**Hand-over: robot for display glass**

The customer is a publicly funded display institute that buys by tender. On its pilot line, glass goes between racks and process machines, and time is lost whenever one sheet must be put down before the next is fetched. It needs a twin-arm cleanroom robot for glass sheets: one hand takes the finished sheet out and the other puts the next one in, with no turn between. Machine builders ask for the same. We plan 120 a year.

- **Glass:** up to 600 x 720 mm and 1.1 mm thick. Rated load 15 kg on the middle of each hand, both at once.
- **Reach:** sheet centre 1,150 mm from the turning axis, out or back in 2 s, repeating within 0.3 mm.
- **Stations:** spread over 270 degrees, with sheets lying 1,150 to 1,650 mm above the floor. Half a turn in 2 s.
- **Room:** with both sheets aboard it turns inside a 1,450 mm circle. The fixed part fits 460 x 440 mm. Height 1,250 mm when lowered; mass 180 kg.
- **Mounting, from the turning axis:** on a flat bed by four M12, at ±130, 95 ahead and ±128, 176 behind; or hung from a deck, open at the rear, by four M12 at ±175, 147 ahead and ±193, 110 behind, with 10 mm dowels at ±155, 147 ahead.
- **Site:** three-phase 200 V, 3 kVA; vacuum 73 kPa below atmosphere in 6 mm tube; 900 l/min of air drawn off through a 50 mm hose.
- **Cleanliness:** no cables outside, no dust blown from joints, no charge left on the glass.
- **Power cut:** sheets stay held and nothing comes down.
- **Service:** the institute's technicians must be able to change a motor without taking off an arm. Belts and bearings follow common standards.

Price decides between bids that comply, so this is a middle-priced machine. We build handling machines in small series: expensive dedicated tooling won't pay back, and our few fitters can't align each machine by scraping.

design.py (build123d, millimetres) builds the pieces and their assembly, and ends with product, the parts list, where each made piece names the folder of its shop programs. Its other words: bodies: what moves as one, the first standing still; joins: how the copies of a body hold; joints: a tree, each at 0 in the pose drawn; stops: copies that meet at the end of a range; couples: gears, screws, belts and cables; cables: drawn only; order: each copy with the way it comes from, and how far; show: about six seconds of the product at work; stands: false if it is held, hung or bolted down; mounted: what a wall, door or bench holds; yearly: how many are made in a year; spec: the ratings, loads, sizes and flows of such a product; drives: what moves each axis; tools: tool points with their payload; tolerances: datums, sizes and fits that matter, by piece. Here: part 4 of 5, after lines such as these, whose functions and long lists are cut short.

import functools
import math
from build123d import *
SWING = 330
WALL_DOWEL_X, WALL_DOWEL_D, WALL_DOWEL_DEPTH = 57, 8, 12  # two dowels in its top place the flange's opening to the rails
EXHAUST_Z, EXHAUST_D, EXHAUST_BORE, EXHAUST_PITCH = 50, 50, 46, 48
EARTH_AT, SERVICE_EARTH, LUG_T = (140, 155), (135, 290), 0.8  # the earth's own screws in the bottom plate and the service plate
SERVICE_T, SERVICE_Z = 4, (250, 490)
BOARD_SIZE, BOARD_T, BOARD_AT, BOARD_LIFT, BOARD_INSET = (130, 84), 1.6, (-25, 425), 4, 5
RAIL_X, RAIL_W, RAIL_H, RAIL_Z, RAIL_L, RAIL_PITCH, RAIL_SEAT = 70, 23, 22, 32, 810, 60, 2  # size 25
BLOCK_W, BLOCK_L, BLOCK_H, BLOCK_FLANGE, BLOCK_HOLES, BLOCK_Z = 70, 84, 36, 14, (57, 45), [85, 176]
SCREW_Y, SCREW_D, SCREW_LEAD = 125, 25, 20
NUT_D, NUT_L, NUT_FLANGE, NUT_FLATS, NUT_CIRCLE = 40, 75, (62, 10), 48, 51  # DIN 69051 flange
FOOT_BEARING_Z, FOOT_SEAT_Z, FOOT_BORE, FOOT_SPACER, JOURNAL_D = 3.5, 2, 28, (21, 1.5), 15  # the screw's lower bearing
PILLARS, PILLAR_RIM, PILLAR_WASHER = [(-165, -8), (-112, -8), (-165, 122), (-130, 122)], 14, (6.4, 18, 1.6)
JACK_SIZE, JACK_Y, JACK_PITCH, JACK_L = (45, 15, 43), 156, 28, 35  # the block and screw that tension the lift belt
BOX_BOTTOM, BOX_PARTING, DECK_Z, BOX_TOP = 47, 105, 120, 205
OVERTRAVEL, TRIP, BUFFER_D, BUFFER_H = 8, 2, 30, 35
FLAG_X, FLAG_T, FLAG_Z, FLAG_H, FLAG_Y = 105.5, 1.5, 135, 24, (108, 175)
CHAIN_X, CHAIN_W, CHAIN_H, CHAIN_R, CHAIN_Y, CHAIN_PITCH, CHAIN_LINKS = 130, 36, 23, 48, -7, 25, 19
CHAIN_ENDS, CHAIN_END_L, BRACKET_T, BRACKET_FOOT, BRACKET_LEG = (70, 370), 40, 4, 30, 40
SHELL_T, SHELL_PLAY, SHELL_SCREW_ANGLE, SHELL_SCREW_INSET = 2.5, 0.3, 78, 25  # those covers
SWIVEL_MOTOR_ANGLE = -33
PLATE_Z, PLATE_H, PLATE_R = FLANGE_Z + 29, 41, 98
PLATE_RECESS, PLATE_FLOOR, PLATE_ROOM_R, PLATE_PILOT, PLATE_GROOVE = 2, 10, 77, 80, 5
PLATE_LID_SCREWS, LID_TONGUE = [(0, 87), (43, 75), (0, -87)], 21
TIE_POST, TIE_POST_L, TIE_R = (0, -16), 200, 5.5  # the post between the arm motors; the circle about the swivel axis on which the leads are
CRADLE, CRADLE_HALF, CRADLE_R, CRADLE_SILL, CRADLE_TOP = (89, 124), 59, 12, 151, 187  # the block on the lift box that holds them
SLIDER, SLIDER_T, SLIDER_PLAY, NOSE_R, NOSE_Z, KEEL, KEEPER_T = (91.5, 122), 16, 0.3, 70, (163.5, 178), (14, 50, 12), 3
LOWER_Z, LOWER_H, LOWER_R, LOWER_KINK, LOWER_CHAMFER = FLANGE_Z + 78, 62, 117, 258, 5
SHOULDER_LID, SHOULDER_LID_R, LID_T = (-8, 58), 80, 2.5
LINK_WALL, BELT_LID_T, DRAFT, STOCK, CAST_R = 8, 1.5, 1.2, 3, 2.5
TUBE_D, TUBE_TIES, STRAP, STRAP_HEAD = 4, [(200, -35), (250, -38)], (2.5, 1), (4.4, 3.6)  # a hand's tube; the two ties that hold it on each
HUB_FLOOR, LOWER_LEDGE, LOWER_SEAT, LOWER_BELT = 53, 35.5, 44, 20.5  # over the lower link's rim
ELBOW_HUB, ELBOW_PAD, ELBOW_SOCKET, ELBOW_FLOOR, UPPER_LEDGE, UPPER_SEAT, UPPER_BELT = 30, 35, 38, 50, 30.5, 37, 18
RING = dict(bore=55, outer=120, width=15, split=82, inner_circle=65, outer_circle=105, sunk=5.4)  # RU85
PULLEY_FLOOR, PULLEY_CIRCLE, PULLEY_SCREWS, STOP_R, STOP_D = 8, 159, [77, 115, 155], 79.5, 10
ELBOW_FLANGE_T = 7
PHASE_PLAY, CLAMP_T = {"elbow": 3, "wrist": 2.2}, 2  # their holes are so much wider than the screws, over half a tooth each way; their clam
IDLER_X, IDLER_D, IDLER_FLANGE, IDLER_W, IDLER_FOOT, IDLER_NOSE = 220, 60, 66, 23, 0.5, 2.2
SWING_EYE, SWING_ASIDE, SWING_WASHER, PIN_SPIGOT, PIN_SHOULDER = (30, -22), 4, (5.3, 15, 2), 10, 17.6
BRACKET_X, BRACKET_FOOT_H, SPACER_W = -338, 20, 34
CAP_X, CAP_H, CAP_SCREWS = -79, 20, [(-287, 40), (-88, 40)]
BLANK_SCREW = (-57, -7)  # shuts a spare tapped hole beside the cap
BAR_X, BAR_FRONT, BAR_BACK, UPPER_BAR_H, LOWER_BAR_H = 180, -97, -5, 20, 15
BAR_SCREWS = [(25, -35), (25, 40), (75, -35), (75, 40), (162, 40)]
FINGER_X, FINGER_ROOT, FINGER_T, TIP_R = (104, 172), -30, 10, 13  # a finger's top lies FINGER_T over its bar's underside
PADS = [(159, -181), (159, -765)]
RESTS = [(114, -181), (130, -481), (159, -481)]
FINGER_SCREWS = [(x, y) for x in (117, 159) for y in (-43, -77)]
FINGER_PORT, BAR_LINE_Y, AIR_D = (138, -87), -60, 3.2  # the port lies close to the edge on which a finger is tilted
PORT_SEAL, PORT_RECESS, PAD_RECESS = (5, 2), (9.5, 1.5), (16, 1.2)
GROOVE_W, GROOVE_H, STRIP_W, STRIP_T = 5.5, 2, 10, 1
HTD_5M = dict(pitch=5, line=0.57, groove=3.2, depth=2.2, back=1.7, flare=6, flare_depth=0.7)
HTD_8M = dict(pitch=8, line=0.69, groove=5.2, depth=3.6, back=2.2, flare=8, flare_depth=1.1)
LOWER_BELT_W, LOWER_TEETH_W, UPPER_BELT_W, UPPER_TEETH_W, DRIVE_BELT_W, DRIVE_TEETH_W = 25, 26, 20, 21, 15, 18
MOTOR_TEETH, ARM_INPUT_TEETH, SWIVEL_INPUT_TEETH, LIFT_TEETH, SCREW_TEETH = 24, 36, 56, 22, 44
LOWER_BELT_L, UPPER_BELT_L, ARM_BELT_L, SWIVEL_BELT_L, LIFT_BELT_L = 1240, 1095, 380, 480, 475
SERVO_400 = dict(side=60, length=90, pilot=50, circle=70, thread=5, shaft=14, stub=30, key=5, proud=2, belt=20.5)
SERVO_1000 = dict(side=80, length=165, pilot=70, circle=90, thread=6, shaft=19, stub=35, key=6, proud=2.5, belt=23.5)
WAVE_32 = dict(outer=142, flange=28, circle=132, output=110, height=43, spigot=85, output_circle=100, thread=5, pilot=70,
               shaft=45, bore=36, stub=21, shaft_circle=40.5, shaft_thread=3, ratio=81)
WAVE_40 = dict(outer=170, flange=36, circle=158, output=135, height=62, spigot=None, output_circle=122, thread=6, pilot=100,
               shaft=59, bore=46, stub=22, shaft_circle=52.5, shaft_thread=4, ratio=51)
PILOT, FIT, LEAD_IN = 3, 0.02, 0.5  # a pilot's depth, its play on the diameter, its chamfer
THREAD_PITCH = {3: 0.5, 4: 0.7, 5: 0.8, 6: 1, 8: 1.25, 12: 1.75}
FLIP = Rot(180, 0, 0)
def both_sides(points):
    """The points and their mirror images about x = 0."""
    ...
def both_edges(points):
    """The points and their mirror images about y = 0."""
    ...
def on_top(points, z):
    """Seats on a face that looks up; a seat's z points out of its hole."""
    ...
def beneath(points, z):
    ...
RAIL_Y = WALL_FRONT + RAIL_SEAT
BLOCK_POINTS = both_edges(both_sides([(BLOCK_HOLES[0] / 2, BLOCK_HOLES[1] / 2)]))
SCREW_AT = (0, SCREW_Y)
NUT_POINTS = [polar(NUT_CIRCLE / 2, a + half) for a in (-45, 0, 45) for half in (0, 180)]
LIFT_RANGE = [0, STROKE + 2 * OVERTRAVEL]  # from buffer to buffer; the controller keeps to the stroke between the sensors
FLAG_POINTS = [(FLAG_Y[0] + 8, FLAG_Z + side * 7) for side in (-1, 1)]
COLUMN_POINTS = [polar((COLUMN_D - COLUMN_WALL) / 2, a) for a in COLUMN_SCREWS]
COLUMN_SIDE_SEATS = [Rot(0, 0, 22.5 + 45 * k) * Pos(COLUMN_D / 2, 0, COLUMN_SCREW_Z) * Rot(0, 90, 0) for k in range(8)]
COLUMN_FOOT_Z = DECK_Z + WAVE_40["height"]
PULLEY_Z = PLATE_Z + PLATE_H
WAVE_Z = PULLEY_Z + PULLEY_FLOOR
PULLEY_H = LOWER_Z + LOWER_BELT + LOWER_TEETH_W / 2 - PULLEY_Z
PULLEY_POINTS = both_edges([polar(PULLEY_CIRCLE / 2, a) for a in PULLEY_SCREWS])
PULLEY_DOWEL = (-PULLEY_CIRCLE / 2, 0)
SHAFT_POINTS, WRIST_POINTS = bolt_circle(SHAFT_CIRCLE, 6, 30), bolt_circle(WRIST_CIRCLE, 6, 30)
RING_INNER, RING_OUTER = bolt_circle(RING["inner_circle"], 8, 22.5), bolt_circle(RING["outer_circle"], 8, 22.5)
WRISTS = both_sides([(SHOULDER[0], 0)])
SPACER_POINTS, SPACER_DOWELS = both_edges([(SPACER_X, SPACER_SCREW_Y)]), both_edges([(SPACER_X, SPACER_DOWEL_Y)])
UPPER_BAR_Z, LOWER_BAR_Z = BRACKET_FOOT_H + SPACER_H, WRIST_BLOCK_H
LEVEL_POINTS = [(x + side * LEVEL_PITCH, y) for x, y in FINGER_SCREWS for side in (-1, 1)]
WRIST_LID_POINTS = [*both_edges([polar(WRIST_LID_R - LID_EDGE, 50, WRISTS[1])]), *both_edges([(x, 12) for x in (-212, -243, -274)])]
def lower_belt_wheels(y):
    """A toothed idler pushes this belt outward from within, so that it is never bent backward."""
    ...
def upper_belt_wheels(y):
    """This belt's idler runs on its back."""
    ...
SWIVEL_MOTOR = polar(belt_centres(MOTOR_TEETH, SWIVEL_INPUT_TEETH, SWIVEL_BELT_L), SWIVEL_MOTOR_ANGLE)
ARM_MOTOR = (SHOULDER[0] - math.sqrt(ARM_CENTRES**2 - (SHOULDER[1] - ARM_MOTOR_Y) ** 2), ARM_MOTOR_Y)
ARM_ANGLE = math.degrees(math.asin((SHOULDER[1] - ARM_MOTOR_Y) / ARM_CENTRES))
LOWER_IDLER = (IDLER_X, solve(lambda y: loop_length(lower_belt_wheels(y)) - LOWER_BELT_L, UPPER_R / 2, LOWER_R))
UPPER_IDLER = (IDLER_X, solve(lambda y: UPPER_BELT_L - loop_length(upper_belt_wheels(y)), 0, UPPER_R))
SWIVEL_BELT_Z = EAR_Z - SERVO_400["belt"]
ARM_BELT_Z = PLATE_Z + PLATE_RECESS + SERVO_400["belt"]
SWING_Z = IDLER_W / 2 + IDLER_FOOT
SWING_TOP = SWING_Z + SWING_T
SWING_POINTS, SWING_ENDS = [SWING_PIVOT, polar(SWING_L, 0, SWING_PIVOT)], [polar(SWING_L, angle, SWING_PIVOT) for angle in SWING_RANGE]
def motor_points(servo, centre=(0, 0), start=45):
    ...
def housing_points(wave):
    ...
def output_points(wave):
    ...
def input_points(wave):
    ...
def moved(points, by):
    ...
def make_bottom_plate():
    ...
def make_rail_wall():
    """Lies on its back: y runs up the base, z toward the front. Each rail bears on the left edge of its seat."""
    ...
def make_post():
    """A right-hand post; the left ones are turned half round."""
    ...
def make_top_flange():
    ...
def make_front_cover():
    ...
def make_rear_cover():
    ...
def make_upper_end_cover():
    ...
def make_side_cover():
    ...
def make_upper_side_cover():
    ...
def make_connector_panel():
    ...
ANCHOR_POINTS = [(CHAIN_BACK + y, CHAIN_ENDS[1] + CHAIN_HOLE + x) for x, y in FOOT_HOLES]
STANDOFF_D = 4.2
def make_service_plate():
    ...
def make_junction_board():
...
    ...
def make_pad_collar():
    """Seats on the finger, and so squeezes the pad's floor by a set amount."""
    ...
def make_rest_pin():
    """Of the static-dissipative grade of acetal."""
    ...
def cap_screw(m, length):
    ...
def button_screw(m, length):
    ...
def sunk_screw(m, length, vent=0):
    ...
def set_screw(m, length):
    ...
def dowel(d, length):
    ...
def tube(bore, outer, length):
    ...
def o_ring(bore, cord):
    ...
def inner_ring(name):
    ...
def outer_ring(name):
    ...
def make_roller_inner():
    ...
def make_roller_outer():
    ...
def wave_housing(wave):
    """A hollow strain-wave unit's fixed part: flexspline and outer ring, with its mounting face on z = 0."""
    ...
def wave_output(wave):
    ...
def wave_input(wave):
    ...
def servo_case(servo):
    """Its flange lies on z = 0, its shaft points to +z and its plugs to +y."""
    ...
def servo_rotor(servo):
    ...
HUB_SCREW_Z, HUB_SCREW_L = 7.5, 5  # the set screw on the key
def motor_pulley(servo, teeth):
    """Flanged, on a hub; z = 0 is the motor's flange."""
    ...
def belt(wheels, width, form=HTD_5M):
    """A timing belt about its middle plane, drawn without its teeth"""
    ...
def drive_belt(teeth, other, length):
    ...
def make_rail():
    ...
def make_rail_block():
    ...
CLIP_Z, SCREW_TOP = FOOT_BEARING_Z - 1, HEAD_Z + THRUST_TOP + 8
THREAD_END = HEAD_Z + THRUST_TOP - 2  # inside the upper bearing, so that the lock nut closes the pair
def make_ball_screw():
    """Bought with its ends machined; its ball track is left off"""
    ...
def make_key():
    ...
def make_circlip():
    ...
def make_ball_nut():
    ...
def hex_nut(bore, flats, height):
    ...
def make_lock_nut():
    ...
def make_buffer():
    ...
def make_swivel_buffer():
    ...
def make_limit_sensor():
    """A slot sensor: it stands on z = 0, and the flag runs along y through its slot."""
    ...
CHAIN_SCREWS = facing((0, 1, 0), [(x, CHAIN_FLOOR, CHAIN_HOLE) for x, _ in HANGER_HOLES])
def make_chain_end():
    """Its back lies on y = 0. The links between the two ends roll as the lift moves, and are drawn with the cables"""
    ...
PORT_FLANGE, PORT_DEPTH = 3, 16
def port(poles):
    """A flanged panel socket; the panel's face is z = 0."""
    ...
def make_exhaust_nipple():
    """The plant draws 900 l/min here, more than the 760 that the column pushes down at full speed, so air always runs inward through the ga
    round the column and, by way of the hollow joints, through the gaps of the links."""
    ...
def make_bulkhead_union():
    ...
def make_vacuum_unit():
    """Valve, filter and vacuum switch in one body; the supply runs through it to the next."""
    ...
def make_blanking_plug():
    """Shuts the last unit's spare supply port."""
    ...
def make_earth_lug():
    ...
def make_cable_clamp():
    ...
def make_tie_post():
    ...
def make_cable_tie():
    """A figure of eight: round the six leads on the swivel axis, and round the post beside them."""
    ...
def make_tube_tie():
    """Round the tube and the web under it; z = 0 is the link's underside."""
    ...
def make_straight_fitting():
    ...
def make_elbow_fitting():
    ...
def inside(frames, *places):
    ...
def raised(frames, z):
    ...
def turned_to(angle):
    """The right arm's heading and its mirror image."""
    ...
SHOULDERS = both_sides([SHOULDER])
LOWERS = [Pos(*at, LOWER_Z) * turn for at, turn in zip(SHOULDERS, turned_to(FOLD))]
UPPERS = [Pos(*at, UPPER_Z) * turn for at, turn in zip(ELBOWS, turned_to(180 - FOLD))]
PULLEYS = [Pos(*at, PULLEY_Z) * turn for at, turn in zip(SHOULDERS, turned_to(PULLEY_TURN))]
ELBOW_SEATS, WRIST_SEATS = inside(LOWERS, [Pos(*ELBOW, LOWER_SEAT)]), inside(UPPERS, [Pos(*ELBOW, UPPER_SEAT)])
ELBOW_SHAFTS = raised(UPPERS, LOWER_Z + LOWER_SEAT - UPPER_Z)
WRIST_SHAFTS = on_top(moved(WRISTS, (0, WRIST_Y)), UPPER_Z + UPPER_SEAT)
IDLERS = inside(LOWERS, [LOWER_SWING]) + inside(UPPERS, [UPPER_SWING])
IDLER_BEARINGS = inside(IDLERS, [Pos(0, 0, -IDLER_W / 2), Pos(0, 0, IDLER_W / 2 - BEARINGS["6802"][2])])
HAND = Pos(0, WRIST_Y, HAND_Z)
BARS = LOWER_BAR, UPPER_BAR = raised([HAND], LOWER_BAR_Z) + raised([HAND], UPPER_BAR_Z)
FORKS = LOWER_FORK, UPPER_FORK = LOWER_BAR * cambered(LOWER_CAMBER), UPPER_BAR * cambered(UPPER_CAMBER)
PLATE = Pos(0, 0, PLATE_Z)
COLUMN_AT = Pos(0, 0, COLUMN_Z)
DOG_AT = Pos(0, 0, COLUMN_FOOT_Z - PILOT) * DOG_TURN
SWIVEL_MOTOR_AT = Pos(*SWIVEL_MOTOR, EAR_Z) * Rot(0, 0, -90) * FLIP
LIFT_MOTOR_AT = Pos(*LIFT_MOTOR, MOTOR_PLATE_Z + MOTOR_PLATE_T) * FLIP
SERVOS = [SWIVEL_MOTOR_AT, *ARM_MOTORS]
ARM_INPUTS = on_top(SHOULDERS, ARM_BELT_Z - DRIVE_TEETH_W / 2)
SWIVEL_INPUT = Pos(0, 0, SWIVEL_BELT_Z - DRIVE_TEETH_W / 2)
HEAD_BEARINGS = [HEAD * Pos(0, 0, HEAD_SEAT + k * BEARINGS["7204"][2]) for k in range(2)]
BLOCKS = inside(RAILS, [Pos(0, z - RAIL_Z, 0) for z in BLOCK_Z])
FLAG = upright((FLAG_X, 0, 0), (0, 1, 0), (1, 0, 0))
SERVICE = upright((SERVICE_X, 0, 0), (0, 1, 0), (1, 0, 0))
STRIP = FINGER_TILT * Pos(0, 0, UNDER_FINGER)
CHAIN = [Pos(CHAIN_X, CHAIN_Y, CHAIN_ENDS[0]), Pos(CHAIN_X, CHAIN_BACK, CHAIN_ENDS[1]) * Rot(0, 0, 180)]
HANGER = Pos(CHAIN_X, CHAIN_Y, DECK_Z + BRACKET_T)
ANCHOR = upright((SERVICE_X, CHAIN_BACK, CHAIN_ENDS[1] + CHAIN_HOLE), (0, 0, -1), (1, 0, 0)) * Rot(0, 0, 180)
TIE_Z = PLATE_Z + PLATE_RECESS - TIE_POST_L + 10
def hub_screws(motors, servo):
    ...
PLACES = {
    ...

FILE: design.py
    "Hub screw": hub_screws(SERVOS, SERVO_400) + hub_screws([LIFT_MOTOR_AT], SERVO_1000),
    "Lift box": [Pos()],
    "Rail block": BLOCKS,
    "Block screw": inside(BLOCKS, beneath(BLOCK_POINTS, BLOCK_H - BLOCK_FLANGE)),
    "Ball nut": on_top([SCREW_AT], DECK_Z),
    "Nut screw": on_top(moved(NUT_POINTS, SCREW_AT), DECK_Z + NUT_FLANGE[1]),
    "Limit flag": [FLAG],
    "Flag screw": inside([FLAG], on_top(FLAG_POINTS, FLAG_T)),
    "Chain end": CHAIN,
    "Chain hanger": [HANGER],
    "Chain anchor": [ANCHOR],
    "Chain screw": inside(CHAIN, CHAIN_SCREWS),
    "Hanger screw": on_top(HANGER_POINTS, DECK_Z + BRACKET_T),
    "Anchor screw": inside([SERVICE], on_top(ANCHOR_POINTS, SERVICE_T)),
    "Servo motor": SERVOS,
    "Servo rotor": SERVOS,
    "Motor pulley": SERVOS,
    "Motor washer": inside(SERVOS, on_top(motor_points(SERVO_400), PLATE_FLOOR - PLATE_RECESS)),
    "Motor screw": inside(SERVOS, on_top(motor_points(SERVO_400), PLATE_FLOOR - PLATE_RECESS + 1)),
    "Swivel belt": [Pos(*SWIVEL_MOTOR, SWIVEL_BELT_Z) * Rot(0, 0, SWIVEL_MOTOR_ANGLE + 180)],
    "Swivel reducer housing": [Pos(0, 0, DECK_Z)],
    "Swivel reducer output": [Pos(0, 0, DECK_Z)],
    "Swivel wave generator": [Pos(0, 0, DECK_Z)],
    "Swivel housing screw": on_top(housing_points(WAVE_40), DECK_Z + WAVE_40["flange"]),
    "Swivel stop": [STOP_TURN],
    "Swivel buffer": inside(STOP_SCREW_SEATS, [Pos(0, 0, NOTCH_HALF - STOP_HEAD) * FLIP]),
    "Swivel buffer screw": STOP_SCREW_SEATS,
    "Stop keeper": raised([STOP_TURN], CRADLE_TOP),
    "Keeper screw": inside([STOP_TURN], on_top(KEEPER_POINTS, CRADLE_TOP + KEEPER_T)),
    "Swivel input pulley": [SWIVEL_INPUT],
    "Swivel input screw": inside([SWIVEL_INPUT], beneath(input_points(WAVE_40), INPUT_RECESS)),
    "Column foot": [Pos(0, 0, COLUMN_FOOT_Z)],
    "Column foot screw": on_top(output_points(WAVE_40), COLUMN_FOOT_Z + FOOT_FLOOR),
    "Swivel dog": [DOG_AT],
    "Swivel dog screw": inside([DOG_AT], beneath(DOG_POINTS, 0)),
    "Swivel sleeve": [Pos(0, 0, COLUMN_FOOT_Z + FOOT_FLOOR)],
    "Swivel sleeve screw": on_top(sleeve_points(WAVE_40), COLUMN_FOOT_Z + FOOT_FLOOR + COLLAR_T),
    "Column": [COLUMN_AT],
    "Column screw": raised(inside([COLUMN_AT], COLUMN_SIDE_SEATS), -COLUMN_SINK),
    "Column cover": inside([COLUMN_AT], SHELLS),
    "Column cover screw": raised(inside([COLUMN_AT], BAND_SEATS), SHELL_T - SHELL_SINK),
    "Swivel plate": [PLATE],
    "Plate screw": on_top(COLUMN_POINTS, PLATE_Z + PLATE_FLOOR),
    "Tie post": beneath([TIE_POST], PLATE_Z + PLATE_RECESS),
    "Cable tie": on_top([(0, 0)], TIE_Z),
    "Swivel lid": [Pos(0, 0, PULLEY_Z)],
    "Swivel lid screw": on_top(both_sides(PLATE_LID_SCREWS), PULLEY_Z + BELT_LID_T),
    "Shoulder belt": [Pos(*at, ARM_BELT_Z) * turn for at, turn in zip(both_sides([ARM_MOTOR]), turned_to(ARM_ANGLE))],
    "Shoulder pulley": PULLEYS,
    "Pulley screw": inside(PULLEYS, on_top(PULLEY_POINTS, PULLEY_H - PULLEY_SUNK)),
    "Pulley dowel": inside(PULLEYS, on_top([PULLEY_DOWEL], -10)),
    "Arm reducer housing": raised(PULLEYS, PULLEY_FLOOR),
    "Arm reducer output": raised(LOWERS, WAVE_Z - LOWER_Z),
    "Arm wave generator": on_top(SHOULDERS, WAVE_Z),
    "Arm housing screw": inside(PULLEYS, on_top(housing_points(WAVE_32), PULLEY_FLOOR + WAVE_32["flange"])),
    "Arm input pulley": ARM_INPUTS,
    "Arm input screw": inside(ARM_INPUTS, beneath(input_points(WAVE_32), INPUT_RECESS)),
    "Lower link": LOWERS,
    "Shoulder screw": inside(LOWERS, on_top(output_points(WAVE_32), HUB_FLOOR)),
    "Stop pin": inside(LOWERS, on_top([(-STOP_R, 0)], PULLEY_Z + PULLEY_H - STOP_DEPTH + 1 - LOWER_Z)),
    "Tooling plug": inside(LOWERS, on_top([TOOLING_HOLE], LOWER_H)),
    "Arm sleeve": raised(LOWERS, HUB_FLOOR),
    "Arm sleeve screw": inside(LOWERS, on_top(sleeve_points(WAVE_32), HUB_FLOOR + COLLAR_T)),
    "Shoulder lid": raised(LOWERS, LOWER_H),
    "Shoulder lid screw": inside(LOWERS, on_top(SHOULDER_LID_POINTS, LOWER_H + LID_T)),
    "Lower belt": raised(LOWERS, LOWER_BELT),
    "Lower neck lid": raised(LOWERS, -BELT_LID_T),
    "Lower neck screw": inside(LOWERS, beneath(LOWER_NECK_POINTS, -BELT_LID_T)),
    "Lower belt lid": raised(LOWERS, -BELT_LID_T),
    "Lower lid screw": inside(LOWERS, beneath(LOWER_RIM_POINTS, -BELT_LID_T)),
    "Roller ring outer": ELBOW_SEATS + WRIST_SEATS,
    "Roller ring inner": ELBOW_SHAFTS + WRIST_SHAFTS,
    "Inner ring screw": inside(ELBOW_SHAFTS, beneath(RING_INNER, -SHAFT_GRIP)) + inside(WRIST_SHAFTS, beneath(RING_INNER, -SHAFT_GRIP - 2)),
    "Elbow pulley": raised(ELBOW_SEATS, RING["width"]),
    "Elbow pulley screw": inside(ELBOW_SEATS, on_top(RING_OUTER, RING["width"] + ELBOW_FLANGE_T)),
    "Elbow shaft": ELBOW_SHAFTS,
    "Elbow clamp ring": raised(UPPERS, ELBOW_FLOOR),
    "Elbow screw": inside(UPPERS, on_top(SHAFT_POINTS, ELBOW_FLOOR + CLAMP_T)),
    "Upper link": UPPERS,
    "Elbow lid": raised(UPPERS, UPPER_TOP),
    "Elbow lid screw": inside(UPPERS, on_top(ELBOW_LID_POINTS, UPPER_TOP + LID_T)),
    "Upper belt": raised(UPPERS, UPPER_BELT),
    "Upper neck lid": raised(UPPERS, -BELT_LID_T),
    "Upper neck screw": inside(UPPERS, beneath(UPPER_NECK_POINTS, -BELT_LID_T)),
    "Upper belt lid": raised(UPPERS, -BELT_LID_T),
    "Upper lid screw": inside(UPPERS, beneath(UPPER_RIM_POINTS, -BELT_LID_T)),
    "Outer ring screw": inside(WRIST_SEATS, on_top(RING_OUTER, RING["width"] - RING["sunk"])),
    "Wrist shaft": WRIST_SHAFTS,
    "Tube tie": inside(LOWERS + UPPERS, on_top(TUBE_TIES, 0)),
    "Toothed idler": inside(IDLERS[:2], [FLIP]),
    "Idler": IDLERS[2:],
    "Idler pin": IDLERS,
    "Idler arm": raised(IDLERS, SWING_Z),
    "Idler washer": raised(IDLERS, SWING_TOP),
    "Idler screw": raised(IDLERS, SWING_TOP + PILLAR_WASHER[2]),
    "Idler arm washer": inside(IDLERS, beneath(SWING_POINTS, SWING_Z)),
    "Idler arm screw": inside(IDLERS, beneath(SWING_POINTS, SWING_Z - SWING_WASHER[2])),
    "Idler circlip": raised(IDLERS, -IDLER_W / 2 - 1),
    "Idler bearing inner": IDLER_BEARINGS,
    "Idler bearing outer": IDLER_BEARINGS,
    "Wrist clamp ring": inside([HAND], on_top(WRISTS[:1], BLOCK_ROOM_Z), on_top(WRISTS[1:], FOOT_ROOM_Z)),
    "Wrist block": [HAND],
    "Wrist block screw": inside([HAND], on_top(moved(WRIST_POINTS, WRISTS[0]), BLOCK_ROOM_Z + CLAMP_T)),
    "Bracket foot": [HAND],
    "Bracket foot screw": inside([HAND], on_top(moved(WRIST_POINTS, WRISTS[1]), FOOT_ROOM_Z + CLAMP_T)),
    "Wrist lid": raised([HAND], WRIST_LID_Z),
    "Wrist lid screw": inside([HAND], on_top(WRIST_LID_POINTS, BRACKET_FOOT_H)),
    "Bracket spacer": raised([HAND], BRACKET_FOOT_H),
    "Hand dowel": inside([HAND], on_top(BAR_DOWELS, LOWER_BAR_Z - 10), on_top(SPACER_DOWELS, BRACKET_FOOT_H - 10), on_top(SPACER_DOWELS, UPPER_BAR_Z - 10)),
    "Spacer screw": inside([UPPER_BAR], on_top(SPACER_POINTS, RIDGE_TOP - SPACER_SUNK)),
    "Bracket cap": raised([UPPER_BAR], UPPER_BAR_H),
    "Cap screw": inside([UPPER_BAR], on_top(both_edges(CAP_SCREWS), UPPER_BAR_H + CAP_H)),
    "Lower crossbar": [LOWER_BAR],
    "Crossbar screw": inside([LOWER_BAR], on_top(BAR_SCREWS, LOWER_BAR_H)),
    "Upper crossbar": [UPPER_BAR],
    "Blanking screw": inside([UPPER_BAR], on_top([BLANK_SCREW], UPPER_BAR_H)),
    "Lower bar strip": raised([LOWER_BAR], LOWER_BAR_H - STRIP_T),
    "Upper bar strip": raised([UPPER_FORK], FINGER_T),
    "Straight fitting": inside([LOWER_BAR], beneath([WRISTS[0]], 0)),
    "Elbow fitting": inside([UPPER_BAR], on_top([WRISTS[1]], UPPER_BAR_H)),
    "Right finger": FORKS,
    "Left finger": FORKS,
    "Finger strip": inside(FORKS, [STRIP, STRIP * Pos(0, 0, STRIP_T) * Rot(0, 180, 0)]),
    "Lower finger screw": inside([LOWER_FORK], on_top(both_sides(FINGER_SCREWS), LOWER_BAR_H)),
    "Upper finger screw": inside([UPPER_FORK], on_top(both_sides(FINGER_SCREWS), UPPER_BAR_H)),
    "Levelling screw": inside(FORKS, on_top(both_sides(LEVEL_POINTS), FINGER_T + 5)),
    "Port seal": inside(FORKS, on_top(both_sides([FINGER_PORT]), FINGER_T - PORT_RECESS[1] / 2)),

    "Suction pad": inside(FORKS, on_top(both_sides(PADS), FINGER_T)),
    "Pad collar": inside(FORKS, on_top(both_sides(PADS), FINGER_T)),
    "Pad screw": inside(FORKS, on_top(both_sides(PADS), FINGER_T + COLLAR_TOP)),
    "Rest pin": inside(FORKS, on_top(both_sides(RESTS), FINGER_T)),
}


def placed(name, piece):
    return [place * piece for place in PLACES[name]]


# Every screw goes in with a low-outgassing thread locker.
FASTENERS = {
    "Floor screw": (sunk_screw, 8, 25),
    "Flange screw": (cap_screw, 8, 25),
    "Front cover screw": (button_screw, 4, 8),
    "Rear cover screw": (button_screw, 4, 8),
    "Side cover screw": (button_screw, 4, 8),
    "Panel screw": (button_screw, 4, 10),
    "Socket screw": (cap_screw, 3, 6),
    "Earth screw": (cap_screw, 5, 10),
    "Cable clamp screw": (cap_screw, 4, 8),
    "Service screw": (button_screw, 4, 10),
    "Board screw": (button_screw, 3, 6),
    "Valve screw": (cap_screw, 3, 16),
    "Rail screw": (cap_screw, 6, 25),
    "Sensor screw": (cap_screw, 3, 10),
    "Screw block screw": (cap_screw, 6, 30),
    "Retainer screw": (cap_screw, 4, 12),
    "Pillar screw": (cap_screw, 6, 50),
    "Jack block screw": (cap_screw, 6, 50),
    "Jack screw": (set_screw, 6, JACK_L),
    "Lift motor screw": (sunk_screw, 6, 16),
    "Hub screw": (set_screw, 4, HUB_SCREW_L),
    "Block screw": (cap_screw, 6, 25),
    "Nut screw": (cap_screw, 6, 20),
    "Flag screw": (button_screw, 3, 8),
    "Chain screw": (sunk_screw, 4, 8),
    "Hanger screw": (button_screw, 4, 10),
    "Anchor screw": (button_screw, 4, 8),
    "Motor screw": (cap_screw, 5, 16),
    "Swivel housing screw": (cap_screw, 6, 45),
    "Swivel buffer screw": (sunk_screw, 8, 25),
    "Keeper screw": (button_screw, 4, 10),
    "Swivel dog screw": (sunk_screw, 6, 20),
    "Swivel input screw": (cap_screw, 4, 16),
    "Column foot screw": (cap_screw, 6, 25),
    "Swivel sleeve screw": (button_screw, 3, 6),
    "Column screw": (sunk_screw, 6, 20),
    "Column cover screw": (sunk_screw, 3, 8),
    "Plate screw": (cap_screw, 5, 20),
    "Swivel lid screw": (button_screw, 3, 6),
    "Pulley screw": (cap_screw, 6, 35),
    "Arm housing screw": (cap_screw, 5, 35),
    "Arm input screw": (cap_screw, 3, 16),
    "Shoulder screw": (cap_screw, 5, 20),
    "Tooling plug": (set_screw, 6, 6),
    "Shoulder lid screw": (sunk_screw, 3, 8),
    "Arm sleeve screw": (button_screw, 3, 6),
    "Lower neck screw": (button_screw, 3, 8),
    "Lower lid screw": (button_screw, 3, 8),
    "Inner ring screw": (cap_screw, 5, 30),
    "Elbow pulley screw": (sunk_screw, 5, 30),
    "Elbow screw": (cap_screw, 6, 25),
    "Elbow lid screw": (sunk_screw, 3, 8),
    "Upper neck screw": (button_screw, 3, 8),
    "Upper lid screw": (button_screw, 3, 8),
    "Outer ring screw": (cap_screw, 5, 16),
    "Idler screw": (button_screw, 6, 16),
    "Idler arm screw": (cap_screw, 5, 14),
    "Wrist block screw": (cap_screw, 6, 25),
    "Bracket foot screw": (cap_screw, 6, 20),
    "Wrist lid screw": (button_screw, 3, 6),
    "Spacer screw": (cap_screw, 8, 70),
    "Cap screw": (sunk_screw, 4, 12),
    "Blanking screw": (sunk_screw, 4, 10),
    "Crossbar screw": (sunk_screw, 6, 25),
    "Lower finger screw": (sunk_screw, 5, 16),
    "Upper finger screw": (sunk_screw, 5, 20),
    "Levelling screw": (set_screw, 3, 5),
    "Wall dowel": (dowel, WALL_DOWEL_D, 30),
    "Pulley dowel": (dowel, 6, 18),
    "Hand dowel": (dowel, 6, 18),
}


def fastened(name):
    shape, *size = FASTENERS[name]
    return placed(name, shape(*size))


if __name__ == "__main__":
    assembly = Compound(children=[
        *placed("Bottom plate", make_bottom_plate()),  # Bottom plate
        *placed("Post", make_post()),  # Post
        *placed("Rail wall", make_rail_wall()),  # Rail wall
        *fastened("Floor screw"),  # Floor screw
        *fastened("Wall dowel"),  # Wall dowel
        *placed("Top flange", make_top_flange()),  # Top flange
        *fastened("Flange screw"),  # Flange screw
        *placed("Front cover", make_front_cover()),  # Front cover
        *placed("Rear cover", make_rear_cover()),  # Rear cover
        *placed("Upper end cover", make_upper_end_cover()),  # Upper end cover
        *placed("Side cover", make_side_cover()),  # Side cover
        *placed("Upper side cover", make_upper_side_cover()),  # Upper side cover
        *fastened("Front cover screw"),  # Front cover screw
        *fastened("Rear cover screw"),  # Rear cover screw
        *fastened("Side cover screw"),  # Side cover screw
        *placed("Connector panel", make_connector_panel()),  # Connector panel
        *fastened("Panel screw"),  # Panel screw
        *placed("Power socket", port((12, 6, 1))),  # Power socket
        *placed("Signal socket", port((16, 9, 1))),  # Signal socket
        *placed("Exhaust nipple", make_exhaust_nipple()),  # Exhaust nipple
        *fastened("Socket screw"),  # Socket screw
        *placed("Vacuum inlet", make_bulkhead_union()),  # Vacuum inlet
        *placed("Inlet nut", hex_nut(14, 17, 4)),  # Inlet nut
        *placed("Earth washer", tube(5.3, 10, LUG_T)),  # Earth washer
        *placed("Earth lug", make_earth_lug()),  # Earth lug
        *fastened("Earth screw"),  # Earth screw
        *placed("Cable clamp", make_cable_clamp()),  # Cable clamp
        *fastened("Cable clamp screw"),  # Cable clamp screw
        *placed("Service plate", make_service_plate()),  # Service plate
        *fastened("Service screw"),  # Service screw
        *placed("Standoff", tube(3, STANDOFF_D, SERVICE_T + BOARD_LIFT)),  # Standoff
        *placed("Junction board", make_junction_board()),  # Junction board
        *fastened("Board screw"),  # Board screw
        *placed("Vacuum unit", make_vacuum_unit()),  # Vacuum unit
        *fastened("Valve screw"),  # Valve screw
        *placed("Blanking plug", make_blanking_plug()),  # Blanking plug
        *placed("Rail", make_rail()),  # Rail
        *fastened("Rail screw"),  # Rail screw
        *placed("Limit sensor", make_limit_sensor()),  # Limit sensor
        *fastened("Sensor screw"),  # Sensor screw
        *placed("Lower buffer", make_buffer()),  # Lower buffer
        *placed("Upper buffer", make_buffer()),  # Upper buffer
        *placed("Foot bearing outer", outer_ring("6002")),  # Foot bearing outer
        *placed("Foot bearing inner", inner_ring("6002")),  # Foot bearing inner
        *placed("Circlip", make_circlip()),  # Circlip
        *placed("Ball screw", make_ball_screw()),  # Ball screw
        *placed("Key", make_key()),  # Key
        *placed("Screw pulley", make_screw_pulley()),  # Screw pulley
        *placed("Pulley spacer", tube(JOURNAL_D, *FOOT_SPACER)),  # Pulley spacer
        *placed("Screw block", make_screw_block()),  # Screw block
        *placed("Screw block shim", make_screw_block_shim()),  # Screw block shim
        *fastened("Screw block screw"),  # Screw block screw
        *placed("Thrust bearing outer", outer_ring("7204")),  # Thrust bearing outer
        *placed("Thrust bearing inner", inner_ring("7204")),  # Thrust bearing inner
        *placed("Lock nut", make_lock_nut()),  # Lock nut
        *placed("Bearing retainer", make_bearing_retainer()),  # Bearing retainer
        *fastened("Retainer screw"),  # Retainer screw
        *placed("Pillar", make_pillar()),  # Pillar
        *placed("Motor plate", make_motor_plate()),  # Motor plate
        *placed("Pillar washer", tube(*PILLAR_WASHER)),  # Pillar washer
        *fastened("Pillar screw"),  # Pillar screw
        *placed("Jack block", make_jack_block()),  # Jack block
        *fastened("Jack block screw"),  # Jack block screw
        *fastened("Jack screw"),  # Jack screw
        *placed("Jack nut", hex_nut(6, 10, 5.2)),  # Jack nut
        *placed("Lift motor", servo_case(SERVO_1000)),  # Lift motor
        *placed("Lift rotor", servo_rotor(SERVO_1000)),  # Lift rotor
        *fastened("Lift motor screw"),  # Lift motor screw
        *placed("Lift motor pulley", motor_pulley(SERVO_1000, LIFT_TEETH)),  # Lift motor pulley
        *placed("Lift belt", drive_belt(LIFT_TEETH, SCREW_TEETH, LIFT_BELT_L)),  # Lift belt
        *fastened("Hub screw"),  # Hub screw
        *placed("Lift box", make_lift_box()),  # Lift box
        *placed("Rail block", make_rail_block()),  # Rail block
        *fastened("Block screw"),  # Block screw
        *placed("Ball nut", make_ball_nut()),  # Ball nut
        *fastened("Nut screw"),  # Nut screw
        *placed("Limit flag", make_limit_flag()),  # Limit flag
        *fastened("Flag screw"),  # Flag screw
        *placed("Chain end", make_chain_end()),  # Chain end
        *placed("Chain hanger", make_chain_hanger()),  # Chain hanger
        *placed("Chain anchor", make_chain_anchor()),  # Chain anchor
        *fastened("Chain screw"),  # Chain screw
        *fastened("Hanger screw"),  # Hanger screw
        *fastened("Anchor screw"),  # Anchor screw
        *placed("Servo motor", servo_case(SERVO_400)),  # Servo motor
        *placed("Servo rotor", servo_rotor(SERVO_400)),  # Servo rotor
        *placed("Motor pulley", motor_pulley(SERVO_400, MOTOR_TEETH)),  # Motor pulley
        *placed("Motor washer", tube(5.3, 10, 1)),  # Motor washer
        *fastened("Motor screw"),  # Motor screw
        *placed("Swivel belt", drive_belt(MOTOR_TEETH, SWIVEL_INPUT_TEETH, SWIVEL_BELT_L)),  # Swivel belt
        *placed("Swivel reducer housing", wave_housing(WAVE_40)),  # Swivel reducer housing
        *placed("Swivel reducer output", wave_output(WAVE_40)),  # Swivel reducer output
        *placed("Swivel wave generator", wave_input(WAVE_40)),  # Swivel wave generator
        *fastened("Swivel housing screw"),  # Swivel housing screw
        *placed("Swivel stop", make_swivel_stop()),  # Swivel stop
        *placed("Swivel buffer", make_swivel_buffer()),  # Swivel buffer
        *fastened("Swivel buffer screw"),  # Swivel buffer screw
        *placed("Stop keeper", make_stop_keeper()),  # Stop keeper
        *fastened("Keeper screw"),  # Keeper screw
        *placed("Swivel input pulley", make_swivel_input_pulley()),  # Swivel input pulley
        *fastened("Swivel input screw"),  # Swivel input screw
        *placed("Column foot", make_column_foot()),  # Column foot
        *fastened("Column foot screw"),  # Column foot screw
        *placed("Swivel dog", make_swivel_dog()),  # Swivel dog
        *fastened("Swivel dog screw"),  # Swivel dog screw
        *placed("Swivel sleeve", make_swivel_sleeve()),  # Swivel sleeve
        *fastened("Swivel sleeve screw"),  # Swivel sleeve screw
        *placed("Column", make_column()),  # Column
        *fastened("Column screw"),  # Column screw
        *placed("Column cover", make_column_cover()),  # Column cover
        *fastened("Column cover screw"),  # Column cover screw
        *placed("Swivel plate", make_swivel_plate()),  # Swivel plate
        *fastened("Plate screw"),  # Plate screw
        *placed("Tie post", make_tie_post()),  # Tie post
        *placed("Cable tie", make_cable_tie()),  # Cable tie
        *placed("Swivel lid", make_swivel_lid()),  # Swivel lid
        *fastened("Swivel lid screw"),  # Swivel lid screw
        *placed("Shoulder belt", drive_belt(MOTOR_TEETH, ARM_INPUT_TEETH, ARM_BELT_L)),  # Shoulder belt
        *placed("Shoulder pulley", make_shoulder_pulley()),  # Shoulder pulley
        *fastened("Pulley screw"),  # Pulley screw
        *fastened("Pulley dowel"),  # Pulley dowel
        *placed("Arm reducer housing", wave_housing(WAVE_32)),  # Arm reducer housing
        *placed("Arm reducer output", wave_output(WAVE_32)),  # Arm reducer output
        *placed("Arm wave generator", wave_input(WAVE_32)),  # Arm wave generator
        *fastened("Arm housing screw"),  # Arm housing screw
        *placed("Arm input pulley", make_arm_input_pulley()),  # Arm input pulley
        *fastened("Arm input screw"),  # Arm input screw
        *placed("Lower link", make_lower_link()),  # Lower link
        *fastened("Shoulder screw"),  # Shoulder screw
        *placed("Stop pin", dowel(STOP_D - FIT, STOP_L)),  # Stop pin
        *fastened("Tooling plug"),  # Tooling plug
        *placed("Arm sleeve", make_arm_sleeve()),  # Arm sleeve
        *fastened("Arm sleeve screw"),  # Arm sleeve screw
        *placed("Shoulder lid", make_shoulder_lid()),  # Shoulder lid
        *fastened("Shoulder lid screw"),  # Shoulder lid screw
        *placed("Lower belt", belt(lower_belt_wheels(LOWER_IDLER[1]), LOWER_BELT_W, HTD_8M)),  # Lower belt
        *placed("Lower neck lid", make_lower_neck_lid()),  # Lower neck lid
        *fastened("Lower neck screw"),  # Lower neck screw
        *placed("Lower belt lid", make_lower_belt_lid()),  # Lower belt lid
        *fastened("Lower lid screw"),  # Lower lid screw
        *placed("Roller ring outer", make_roller_outer()),  # Roller ring outer
        *placed("Roller ring inner", make_roller_inner()),  # Roller ring inner
        *fastened("Inner ring screw"),  # Inner ring screw
        *placed("Elbow pulley", make_elbow_pulley()),  # Elbow pulley
        *fastened("Elbow pulley screw"),  # Elbow pulley screw
        *placed("Elbow shaft", make_elbow_shaft()),  # Elbow shaft
        *fastened("Elbow screw"),  # Elbow screw
        *placed("Elbow clamp ring", make_elbow_clamp_ring()),  # Elbow clamp ring
        *placed("Upper link", make_upper_link()),  # Upper link
        *placed("Elbow lid", make_elbow_lid()),  # Elbow lid
        *fastened("Elbow lid screw"),  # Elbow lid screw
        *placed("Upper belt", belt(upper_belt_wheels(UPPER_IDLER[1]), UPPER_BELT_W)),  # Upper belt
        *placed("Upper neck lid", make_upper_neck_lid()),  # Upper neck lid
        *fastened("Upper neck screw"),  # Upper neck screw
        *placed("Upper belt lid", make_upper_belt_lid()),  # Upper belt lid
        *fastened("Upper lid screw"),  # Upper lid screw
        *fastened("Outer ring screw"),  # Outer ring screw
        *placed("Wrist shaft", make_wrist_shaft()),  # Wrist shaft
        *placed("Tube tie", make_tube_tie()),  # Tube tie
        *placed("Toothed idler", make_toothed_idler()),  # Toothed idler
        *placed("Idler", make_idler()),  # Idler
        *placed("Idler pin", make_idler_pin()),  # Idler pin
        *placed("Idler arm", make_idler_arm()),  # Idler arm
        *placed("Idler washer", tube(*PILLAR_WASHER)),  # Idler washer
        *fastened("Idler screw"),  # Idler screw
        *placed("Idler arm washer", tube(*SWING_WASHER)),  # Idler arm washer
        *fastened("Idler arm screw"),  # Idler arm screw
        *placed("Idler bearing inner", inner_ring("6802")),  # Idler bearing inner
        *placed("Idler bearing outer", outer_ring("6802")),  # Idler bearing outer
        *placed("Idler circlip", make_circlip()),  # Idler circlip
        *placed("Wrist clamp ring", make_wrist_clamp_ring()),  # Wrist clamp ring
        *placed("Wrist block", make_wrist_block()),  # Wrist block
        *fastened("Wrist block screw"),  # Wrist block screw
        *placed("Bracket foot", make_bracket_foot()),  # Bracket foot
        *fastened("Bracket foot screw"),  # Bracket foot screw
        *placed("Wrist lid", make_wrist_lid()),  # Wrist lid
        *fastened("Wrist lid screw"),  # Wrist lid screw
        *placed("Bracket spacer", make_bracket_spacer()),  # Bracket spacer
        *fastened("Hand dowel"),  # Hand dowel
        *fastened("Spacer screw"),  # Spacer screw
        *placed("Bracket cap", make_bracket_cap()),  # Bracket cap
        *fastened("Cap screw"),  # Cap screw
        *placed("Lower crossbar", make_lower_crossbar()),  # Lower crossbar
        *fastened("Crossbar screw"),  # Crossbar screw
        *placed("Upper crossbar", make_upper_crossbar()),  # Upper crossbar
        *fastened("Blanking screw"),  # Blanking screw
        *placed("Lower bar strip", make_lower_bar_strip()),  # Lower bar strip
        *placed("Upper bar strip", make_upper_bar_strip()),  # Upper bar strip
        *placed("Straight fitting", make_straight_fitting()),  # Straight fitting
        *placed("Elbow fitting", make_elbow_fitting()),  # Elbow fitting
        *placed("Right finger", make_right_finger()),  # Right finger
        *placed("Left finger", make_left_finger()),  # Left finger
        *placed("Finger strip", make_finger_strip()),  # Finger strip
        *fastened("Lower finger screw"),  # Lower finger screw
        *fastened("Upper finger screw"),  # Upper finger screw
        *fastened("Levelling screw"),  # Levelling screw
        *placed("Port seal", o_ring(*PORT_SEAL)),  # Port seal
        *placed("Suction pad", make_suction_pad()),  # Suction pad
        *placed("Pad collar", make_pad_collar()),  # Pad collar
        *placed("Pad screw", sunk_screw(4, 6, vent=1.5)),  # Pad screw
        *placed("Rest pin", make_rest_pin()),  # Rest pin
    ])


# ================================================================ the product


def every(*names):
    return [f"{name}-{k + 1}" for name in names for k in range(len(PLACES[name]))]


def share(k, parts, *names):
    """The copies of each piece, split into equal parts: the k-th of them."""
    return [copy for name in names for size in [len(PLACES[name]) // parts] for copy in every(name)[k * size : (k + 1) * size]]


def made(material, finish, *names):
    return {name: {"folder": name.lower().replace(" ", "_"), "material": material, "finish": finish} for name in names}


def bought(name, material, finish, grams, **more):
    return {"bought": name, "material": material, "finish": finish, "grams": grams, **more}


def threads(m, points, z0, z1, male=False, pitch=None):
    return [{"male": male, "d": m, "pitch": pitch or THREAD_PITCH[m], "from": [x, y, z0], "to": [x, y, z1]} for x, y in points]


def servo_pieces(case, rotor, name, servo, grams):
    return {case: bought(name, "aluminium", "black paint", grams[0], threads=threads(servo["thread"], motor_points(servo), 0, -12)),
            rotor: bought(name, "steel", "steel", grams[1])}


def wave_pieces(joint, name, wave, grams):
    top, m = wave["height"], wave["thread"]
    return {f"{joint} reducer housing": bought(name, "steel", "steel", grams[0]),
            f"{joint} reducer output": bought(name, "steel", "steel", grams[1], threads=threads(m, output_points(wave), top, top - 2.5 * m)),
            f"{joint} wave generator": bought(name, "steel", "steel", grams[2], threads=threads(wave["shaft_thread"], input_points(wave), -wave["stub"], 9 - wave["stub"]))}


def bought_pulley(servo, teeth, grams):
    hub = [{"male": False, "d": 4, "pitch": 0.7, "from": [servo["shaft"] / 2 + 7, 0, HUB_SCREW_Z], "to": [servo["shaft"] / 2 + servo["proud"], 0, HUB_SCREW_Z]}]
    return bought(f"flanged timing pulley {teeth}-5M-15, bore {servo['shaft']} with keyway", "aluminium", "aluminium", grams, threads=hub)


def bought_belt(length, width, form=HTD_5M):
    pitch = form["pitch"]
    return bought(f"timing belt HTD {length}-{pitch}M-{width}, urethane with high-flex steel cords", "rubber", "black rubber", round(length * width * pitch * 0.0008))


def standard(shape, d, length):
    number = {cap_screw: "ISO4762 M", button_screw: "ISO7380 M", sunk_screw: "ISO10642 M", set_screw: "ISO4026 M", dowel: "ISO2338 "}[shape]
    return {"bought": f"{number}{d}x{length}", "finish": "stainless steel" if shape in (button_screw, sunk_screw) else "steel"}


ROLLER_RING = "cross-roller bearing RU85, 55 x 120 x 15, sealed and preloaded"
BALL_SCREW = f"ball screw {SCREW_D} x {SCREW_LEAD} with flanged nut, ends machined"
THRUST = "angular-contact bearing 7204, 20 x 47 x 14, matched back to back"
STUD = threads(8, [(0, 0)], 0, -10, male=True)
NIPPLE = threads(5, [(0, 0)], 0, -4, male=True)

PIECES = {
    **made("mild steel S235", "nickel", "Bottom plate", "Motor plate", "Bearing retainer", "Idler arm"),
    **made("aluminium 6061-T6", "aluminium", "Post", "Rail wall", "Top flange", "Screw block", "Jack block", "Pillar", "Screw pulley", "Swivel input pulley",
           "Column foot", "Column", "Shoulder pulley", "Arm input pulley", "Wrist shaft", "Idler", "Wrist block", "Bracket foot", "Bracket spacer", "Bracket cap",
           "Lower crossbar", "Upper crossbar", "Right finger", "Left finger", "Pad collar", "Toothed idler"),
    **made("aluminium 6061-T6", "#d3d6da paint", "Swivel plate"),
    **made("aluminium A356", "#d3d6da paint", "Lower link", "Upper link"),
    **made("aluminium A356", "aluminium", "Lift box"),
    **made("aluminium 5052-H32", "#d3d6da paint", "Shoulder lid", "Elbow lid"),
    **made("aluminium 5052-H32", "aluminium", "Service plate", "Chain hanger", "Chain anchor", "Swivel lid", "Lower neck lid", "Lower belt lid",
           "Upper neck lid", "Upper belt lid", "Wrist lid", "Lower bar strip", "Upper bar strip", "Finger strip", "Column cover"),
    **made("stainless steel 304", "stainless steel", "Front cover", "Rear cover", "Upper end cover", "Side cover", "Upper side cover", "Connector panel",
           "Limit flag", "Screw block shim", "Elbow clamp ring", "Wrist clamp ring", "Stop keeper"),
    **made("steel C45", "nickel", "Elbow shaft", "Elbow pulley", "Idler pin", "Swivel stop", "Swivel dog"),
    **made("acetal (POM)", "white plastic", "Swivel sleeve", "Arm sleeve"),
    **made("acetal (POM)", "#a8905c plastic", "Rest pin"),
    **made("rubber FKM", "#a8905c plastic", "Suction pad"),
    **made("FR4", "green", "Junction board"),
    **{name: standard(*kind) for name, kind in FASTENERS.items()},
    # The motors are ordered with their flanges tapped.
    **servo_pieces("Servo motor", "Servo rotor", "AC servo motor 200 V 400 W, 1.27 N m, 3000 rpm, keyed shaft, absolute encoder, thermal protector", SERVO_400, (950, 300)),
    **servo_pieces("Lift motor", "Lift rotor", "AC servo motor 200 V 1000 W, 3.18 N m, 3000 rpm, keyed shaft, absolute encoder, thermal protector, 24 V spring-applied brake",
                   SERVO_1000, (3050, 550)),
    **wave_pieces("Swivel", "hollow strain wave reducer unit size 40, 50:1, with cross-roller bearing", WAVE_40, (3300, 3500, 750)),
    **wave_pieces("Arm", "hollow strain wave reducer unit size 32, 80:1, with cross-roller bearing", WAVE_32, (1900, 2250, 350)),
    "Motor pulley": bought_pulley(SERVO_400, MOTOR_TEETH, 55),
    "Lift motor pulley": bought_pulley(SERVO_1000, LIFT_TEETH, 45),
    "Lift belt": bought_belt(LIFT_BELT_L, DRIVE_BELT_W),
    "Swivel belt": bought_belt(SWIVEL_BELT_L, DRIVE_BELT_W),
    "Shoulder belt": bought_belt(ARM_BELT_L, DRIVE_BELT_W),
    "Lower belt": bought_belt(LOWER_BELT_L, LOWER_BELT_W, HTD_8M),
    "Upper belt": bought_belt(UPPER_BELT_L, UPPER_BELT_W),
    "Roller ring outer": bought(ROLLER_RING, "steel", "steel", 650),
    "Roller ring inner": bought(ROLLER_RING, "steel", "steel", 350, threads=threads(5, RING_INNER, 0, RING["width"])),
    "Rail": bought(f"linear guide rail size 25, {RAIL_L} long", "steel", "steel", 2600),
    "Rail block": bought("flanged ball guide block size 25", "steel", "steel", 590),
    "Ball screw": bought(BALL_SCREW, "steel", "steel", 2850, threads=threads(20, [(0, 0)], SCREW_TOP, THREAD_END, male=True, pitch=1)),
    "Ball nut": bought(BALL_SCREW, "steel", "steel", 520),
    "Lock nut": bought("precision lock nut M20x1", "steel", "blackened steel", 20, threads=threads(20, [(0, 0)], 0, 6, pitch=1)),
    "Thrust bearing outer": bought(THRUST, "steel", "steel", 72),
    "Thrust bearing inner": bought(THRUST, "steel", "steel", 36),
    "Foot bearing outer": {"bought": "BEARING 6002"},
    "Foot bearing inner": {"bought": "BEARING 6002"},
    "Idler bearing outer": {"bought": "BEARING 6802"},
    "Idler bearing inner": {"bought": "BEARING 6802"},
    **{name: bought("circlip DIN 471, 15 x 1", "spring steel", "blackened steel", 1, flexible=True) for name in ("Circlip", "Idler circlip")},
    "Stop pin": bought(f"hardened pin {STOP_D} h8 x {STOP_L}", "steel", "steel", 21),
    "Motor washer": {"bought": "ISO7089 M5", "finish": "steel"},
    **{name: bought("hardened large washer ISO 7093, {} x {} x {}".format(*PILLAR_WASHER), "steel", "steel", 3) for name in ("Pillar washer", "Idler washer")},
    "Idler arm washer": bought("thick washer DIN 7349, {} x {} x {}".format(*SWING_WASHER), "steel", "steel", 2.5),
    "Jack nut": {"bought": "ISO4032 M6", "finish": "steel"},
    "Pulley spacer": bought("support ring DIN 988, {} x {} x {}".format(JOURNAL_D, *FOOT_SPACER), "spring steel", "steel", 2),
    "Earth washer": bought("serrated lock washer DIN 6798 A, 5.3", "spring steel", "zinc steel", 0.3),
    "Earth lug": bought("ring terminal M5 for 2.5 mm2", "copper", "tin", 1),
    "Cable clamp": bought("cable clamp for two leads, 14 x 7", "plastic", "black plastic", 1),
    "Tie post": bought(f"hexagon spacer M5 x {TIE_POST_L}, 8 across flats", "aluminium", "aluminium", 30, threads=threads(5, [(0, 0)], 0, PLATE_RECESS - PLATE_FLOOR, male=True)),
    "Cable tie": bought("cable tie 4.8 wide", "plastic", "black plastic", 1),
    "Tube tie": bought(f"cable tie {STRAP[0]} wide", "plastic", "black plastic", 0.2),
    "Blanking plug": bought("blanking plug for a 6 mm push-in port", "plastic", "red plastic", 0.5),
    "Key": bought("parallel key DIN 6885, 5 x 5 x 14", "steel", "steel", 3),
    **{f"{end} buffer": bought(f"urethane buffer {BUFFER_D} x {BUFFER_H}, 90 Shore A, with a steel face and an M8 stud", "rubber", "#c98a2b plastic", 50, threads=STUD)
       for end in ("Lower", "Upper")},
    "Swivel buffer": bought(f"urethane buffer {BUFFER_D} x {BUFFER_H}, 90 Shore A, with a steel face tapped M8", "rubber", "#c98a2b plastic", 45,
                            threads=threads(8, [(0, 0)], 0, 13)),
    "Limit sensor": bought("slot sensor 24 V 15 mA, 5 mm gap", "plastic", "black plastic", 4),
    "Chain end": bought(f"cleanroom cable chain 16 x 26, R{CHAIN_R}, {CHAIN_LINKS} links of {CHAIN_PITCH}: one whole chain with these two end pieces and their strain reliefs",
                        "plastic", "black plastic", 18),
    "Power socket": bought("flanged circular socket, 19 poles, 250 V 20 A", "aluminium", "#4d5640 paint", 45),
    "Signal socket": bought("flanged circular socket, 26 poles, 50 V 3 A", "aluminium", "#4d5640 paint", 40),
    "Exhaust nipple": bought(f"flanged hose nipple {EXHAUST_D} mm", "aluminium", "aluminium", 35),
    "Vacuum inlet": bought("push-in bulkhead union for 6 mm tube, M14x1", "brass", "nickel", 20, threads=threads(14, [(0, 0)], 0, -PORT_DEPTH, male=True, pitch=1)),
    "Inlet nut": bought("bulkhead nut M14x1", "brass", "nickel", 4, threads=threads(14, [(0, 0)], 0, 4, pitch=1)),
    "Vacuum unit": bought("vacuum unit: normally open 3/2 solenoid valve 24 V 1 W that vents the hand, filter and vacuum switch, on a manifold with metal ports",
                          "aluminium", "aluminium", 110),
    "Standoff": {"bought": f"STANDOFF M3x{SERVICE_T + BOARD_LIFT}"},
    "Straight fitting": bought("push-in fitting M5 for 4 mm tube", "brass", "nickel", 3, threads=NIPPLE),
    "Elbow fitting": bought("push-in swivel elbow M5 for 4 mm tube", "brass", "nickel", 4, threads=NIPPLE),
    "Port seal": {"bought": "ORING {}x{}".format(*PORT_SEAL), "material": "rubber FKM"},
    "Pad screw": bought("vented countersunk screw M4x6", "stainless steel", "stainless steel", 1, threads=threads(4, [(0, 0)], -2.5, -6, male=True)),
}

ARMS = list(enumerate(("right", "left")))
LINKS = [f"{side} {link} link" for link in ("lower", "upper") for _, side in ARMS]
FINGER_PARTS = ("Right finger", "Left finger", "Finger strip", "Levelling screw", "Port seal", "Suction pad", "Pad collar", "Pad screw", "Rest pin")
SERVO_FIXED = ("Servo motor", "Motor washer", "Motor screw")
IDLER_FIXED = ("Idler pin", "Idler arm", "Idler washer", "Idler screw", "Idler arm washer", "Idler arm screw", "Idler circlip", "Idler bearing inner")
IDLER_WHEELS = every("Toothed idler", "Idler")


def rotor(k):
    return share(k, 3, "Servo rotor", "Motor pulley") + share(k, 4, "Hub screw")


BODIES = {
    "base": every("Bottom plate"),
    "lift rotor": every("Lift rotor", "Lift motor pulley") + share(3, 4, "Hub screw"),
    "lift screw": every("Ball screw", "Key", "Screw pulley", "Pulley spacer", "Circlip", "Foot bearing inner", "Thrust bearing inner", "Lock nut"),
    "carriage": every("Lift box", "Rail block", "Block screw", "Ball nut", "Nut screw", "Limit flag", "Flag screw", "Chain hanger", "Hanger screw", "Swivel belt",
                      "Swivel reducer housing", "Swivel housing screw", "Swivel stop", "Swivel buffer", "Swivel buffer screw", "Stop keeper", "Keeper screw")
    + share(0, 3, *SERVO_FIXED) + share(0, 2, "Chain end", "Chain screw"),
    "swivel rotor": rotor(0),
    "swivel input": every("Swivel wave generator", "Swivel input pulley", "Swivel input screw"),
    "column": every("Swivel reducer output", "Column foot", "Column foot screw", "Swivel dog", "Swivel sleeve", "Column", "Column screw", "Swivel plate", "Plate screw",
                    "Swivel lid", "Swivel lid screw", "Shoulder belt", "Shoulder pulley", "Pulley screw", "Pulley dowel", "Arm reducer housing", "Arm housing screw")
    + every("Swivel sleeve screw", "Swivel dog screw", "Column cover", "Column cover screw", "Tie post", "Cable tie") + share(1, 3, *SERVO_FIXED) + share(2, 3, *SERVO_FIXED),
    "right hand": every("Wrist block", "Wrist block screw", "Lower crossbar", "Crossbar screw", "Lower bar strip", "Straight fitting", "Lower finger screw")
    + share(0, 3, "Hand dowel"),
    "left hand": every("Bracket foot", "Bracket foot screw", "Wrist lid", "Wrist lid screw", "Bracket spacer", "Spacer screw", "Bracket cap", "Cap screw",
                       "Upper crossbar", "Blanking screw", "Upper bar strip", "Elbow fitting", "Upper finger screw") + every("Hand dowel")[2:],
}
for k, side in ARMS:
    BODIES[f"{side} rotor"] = rotor(k + 1)
    BODIES[f"{side} input"] = share(k, 2, "Arm wave generator", "Arm input pulley", "Arm input screw")
    BODIES[f"{side} lower link"] = share(k, 4, "Roller ring outer", *IDLER_FIXED) + share(
        k, 2, "Lower link", "Arm reducer output", "Shoulder screw", "Stop pin", "Arm sleeve", "Shoulder lid", "Shoulder lid screw", "Lower belt", "Lower belt lid",
        "Lower lid screw", "Lower neck lid", "Lower neck screw", "Arm sleeve screw", "Elbow pulley", "Elbow pulley screw", "Tooling plug")
    BODIES[f"{side} upper link"] = share(k, 4, "Roller ring inner", "Inner ring screw") + share(k + 2, 4, "Roller ring outer", *IDLER_FIXED) + share(
        k, 2, "Upper link", "Elbow shaft", "Elbow screw", "Elbow clamp ring", "Elbow lid", "Elbow lid screw", "Upper belt", "Upper belt lid", "Upper lid screw",
        "Upper neck lid", "Upper neck screw", "Outer ring screw")
    BODIES[f"{side} hand"] += share(k + 2, 4, "Roller ring inner", "Inner ring screw") + share(k, 2, "Wrist shaft", "Wrist clamp ring", *FINGER_PARTS)
for k, link in enumerate(LINKS):
    BODIES[link] += share(k, 4, "Tube tie")
    BODIES[f"{link} idler"] = [IDLER_WHEELS[k], *share(k, 4, "Idler bearing outer")]


def joined(how, name, others):
    """Each copy of the piece with the other copy that takes it, in equal shares."""
    return [[copy, others[k * len(others) // len(PLACES[name])], how] for k, copy in enumerate(every(name))]


FINGERS = [f"{side} finger-{k}" for k in (1, 2) for side in ("Right", "Left")]

JOINS = [
    *joined("press", "Standoff", every("Service plate")),  # self-clinching; their clinch is left off
    *joined("press", "Blanking plug", every("Vacuum unit")[-1:]),  # the port's collet grips it
    *joined("tie", "Cable tie", every("Tie post")),
    *joined("tie", "Tube tie", every("Lower link", "Upper link")),
    *joined("glue", "Stop pin", every("Lower link")),  # with retaining compound
    *joined("press", "Wall dowel", every("Rail wall")),
    *joined("press", "Pulley dowel", every("Swivel plate")),
    *joined("press", "Hand dowel", every("Wrist block", "Bracket foot", "Bracket spacer")),
    *joined("press", "Idler bearing inner", every("Idler pin")),
    *joined("press", "Idler bearing outer", IDLER_WHEELS),
    *joined("press", "Rest pin", FINGERS),
    *joined("glue", "Finger strip", FINGERS),
    *joined("glue", "Lower bar strip", every("Lower crossbar")),
    *joined("glue", "Upper bar strip", every("Upper crossbar")),
]

UP, DOWN, AHEAD, BEHIND, RIGHT, LEFT = (0, 0, 1), (0, 0, -1), (0, -1, 0), (0, 1, 0), (1, 0, 0), (-1, 0, 0)


def point(place, *local):
    return tuple(round(v, 3) for v in (place * Pos(*local or (0, 0, 0))).position)


def hinge(name, on, at, moves=None, axis=UP, **more):
    return {"name": name, "type": "hinge", "on": on, "moves": moves or name, "at": at, "axis": axis, **more}


def belted(follows, drive, wheels, band, ratio, **more):
    return {"follows": follows, "drive": drive, "between": wheels, "belt": band, "ratio": ratio, **more}


JOINTS = [
    {"name": "lift", "type": "slide", "on": "base", "moves": "carriage", "at": (RAIL_X, RAIL_Y - RAIL_H / 2, sum(BLOCK_Z) / 2), "axis": UP, "range": LIFT_RANGE},
    hinge("swivel", "carriage", (0, 0, DECK_Z + WAVE_40["flange"]), "column", range=[-SWING / 2, SWING / 2]),
    hinge("lift screw", "base", point(HEAD_BEARINGS[1])),
    hinge("lift rotor", "base", point(LIFT_MOTOR_AT)),
    hinge("swivel input", "carriage", (0, 0, DECK_Z)),
    hinge("swivel rotor", "carriage", point(SWIVEL_MOTOR_AT)),
]
COUPLES = [
    {"follows": "lift screw", "drive": "lift", "ratio": -360 / SCREW_LEAD, "between": ["Ball screw-1", "Ball nut-1"], "unit": True},
    belted("lift rotor", "lift screw", ["Lift motor pulley-1", "Screw pulley-1"], "Lift belt-1", SCREW_TEETH / LIFT_TEETH),
    {"follows": "swivel input", "drive": "swivel", "ratio": WAVE_40["ratio"], "between": ["Swivel wave generator-1", "Swivel reducer output-1"], "unit": True},
    belted("swivel rotor", "swivel input", ["Motor pulley-1", "Swivel input pulley-1"], "Swivel belt-1", SWIVEL_INPUT_TEETH / MOTOR_TEETH),
]
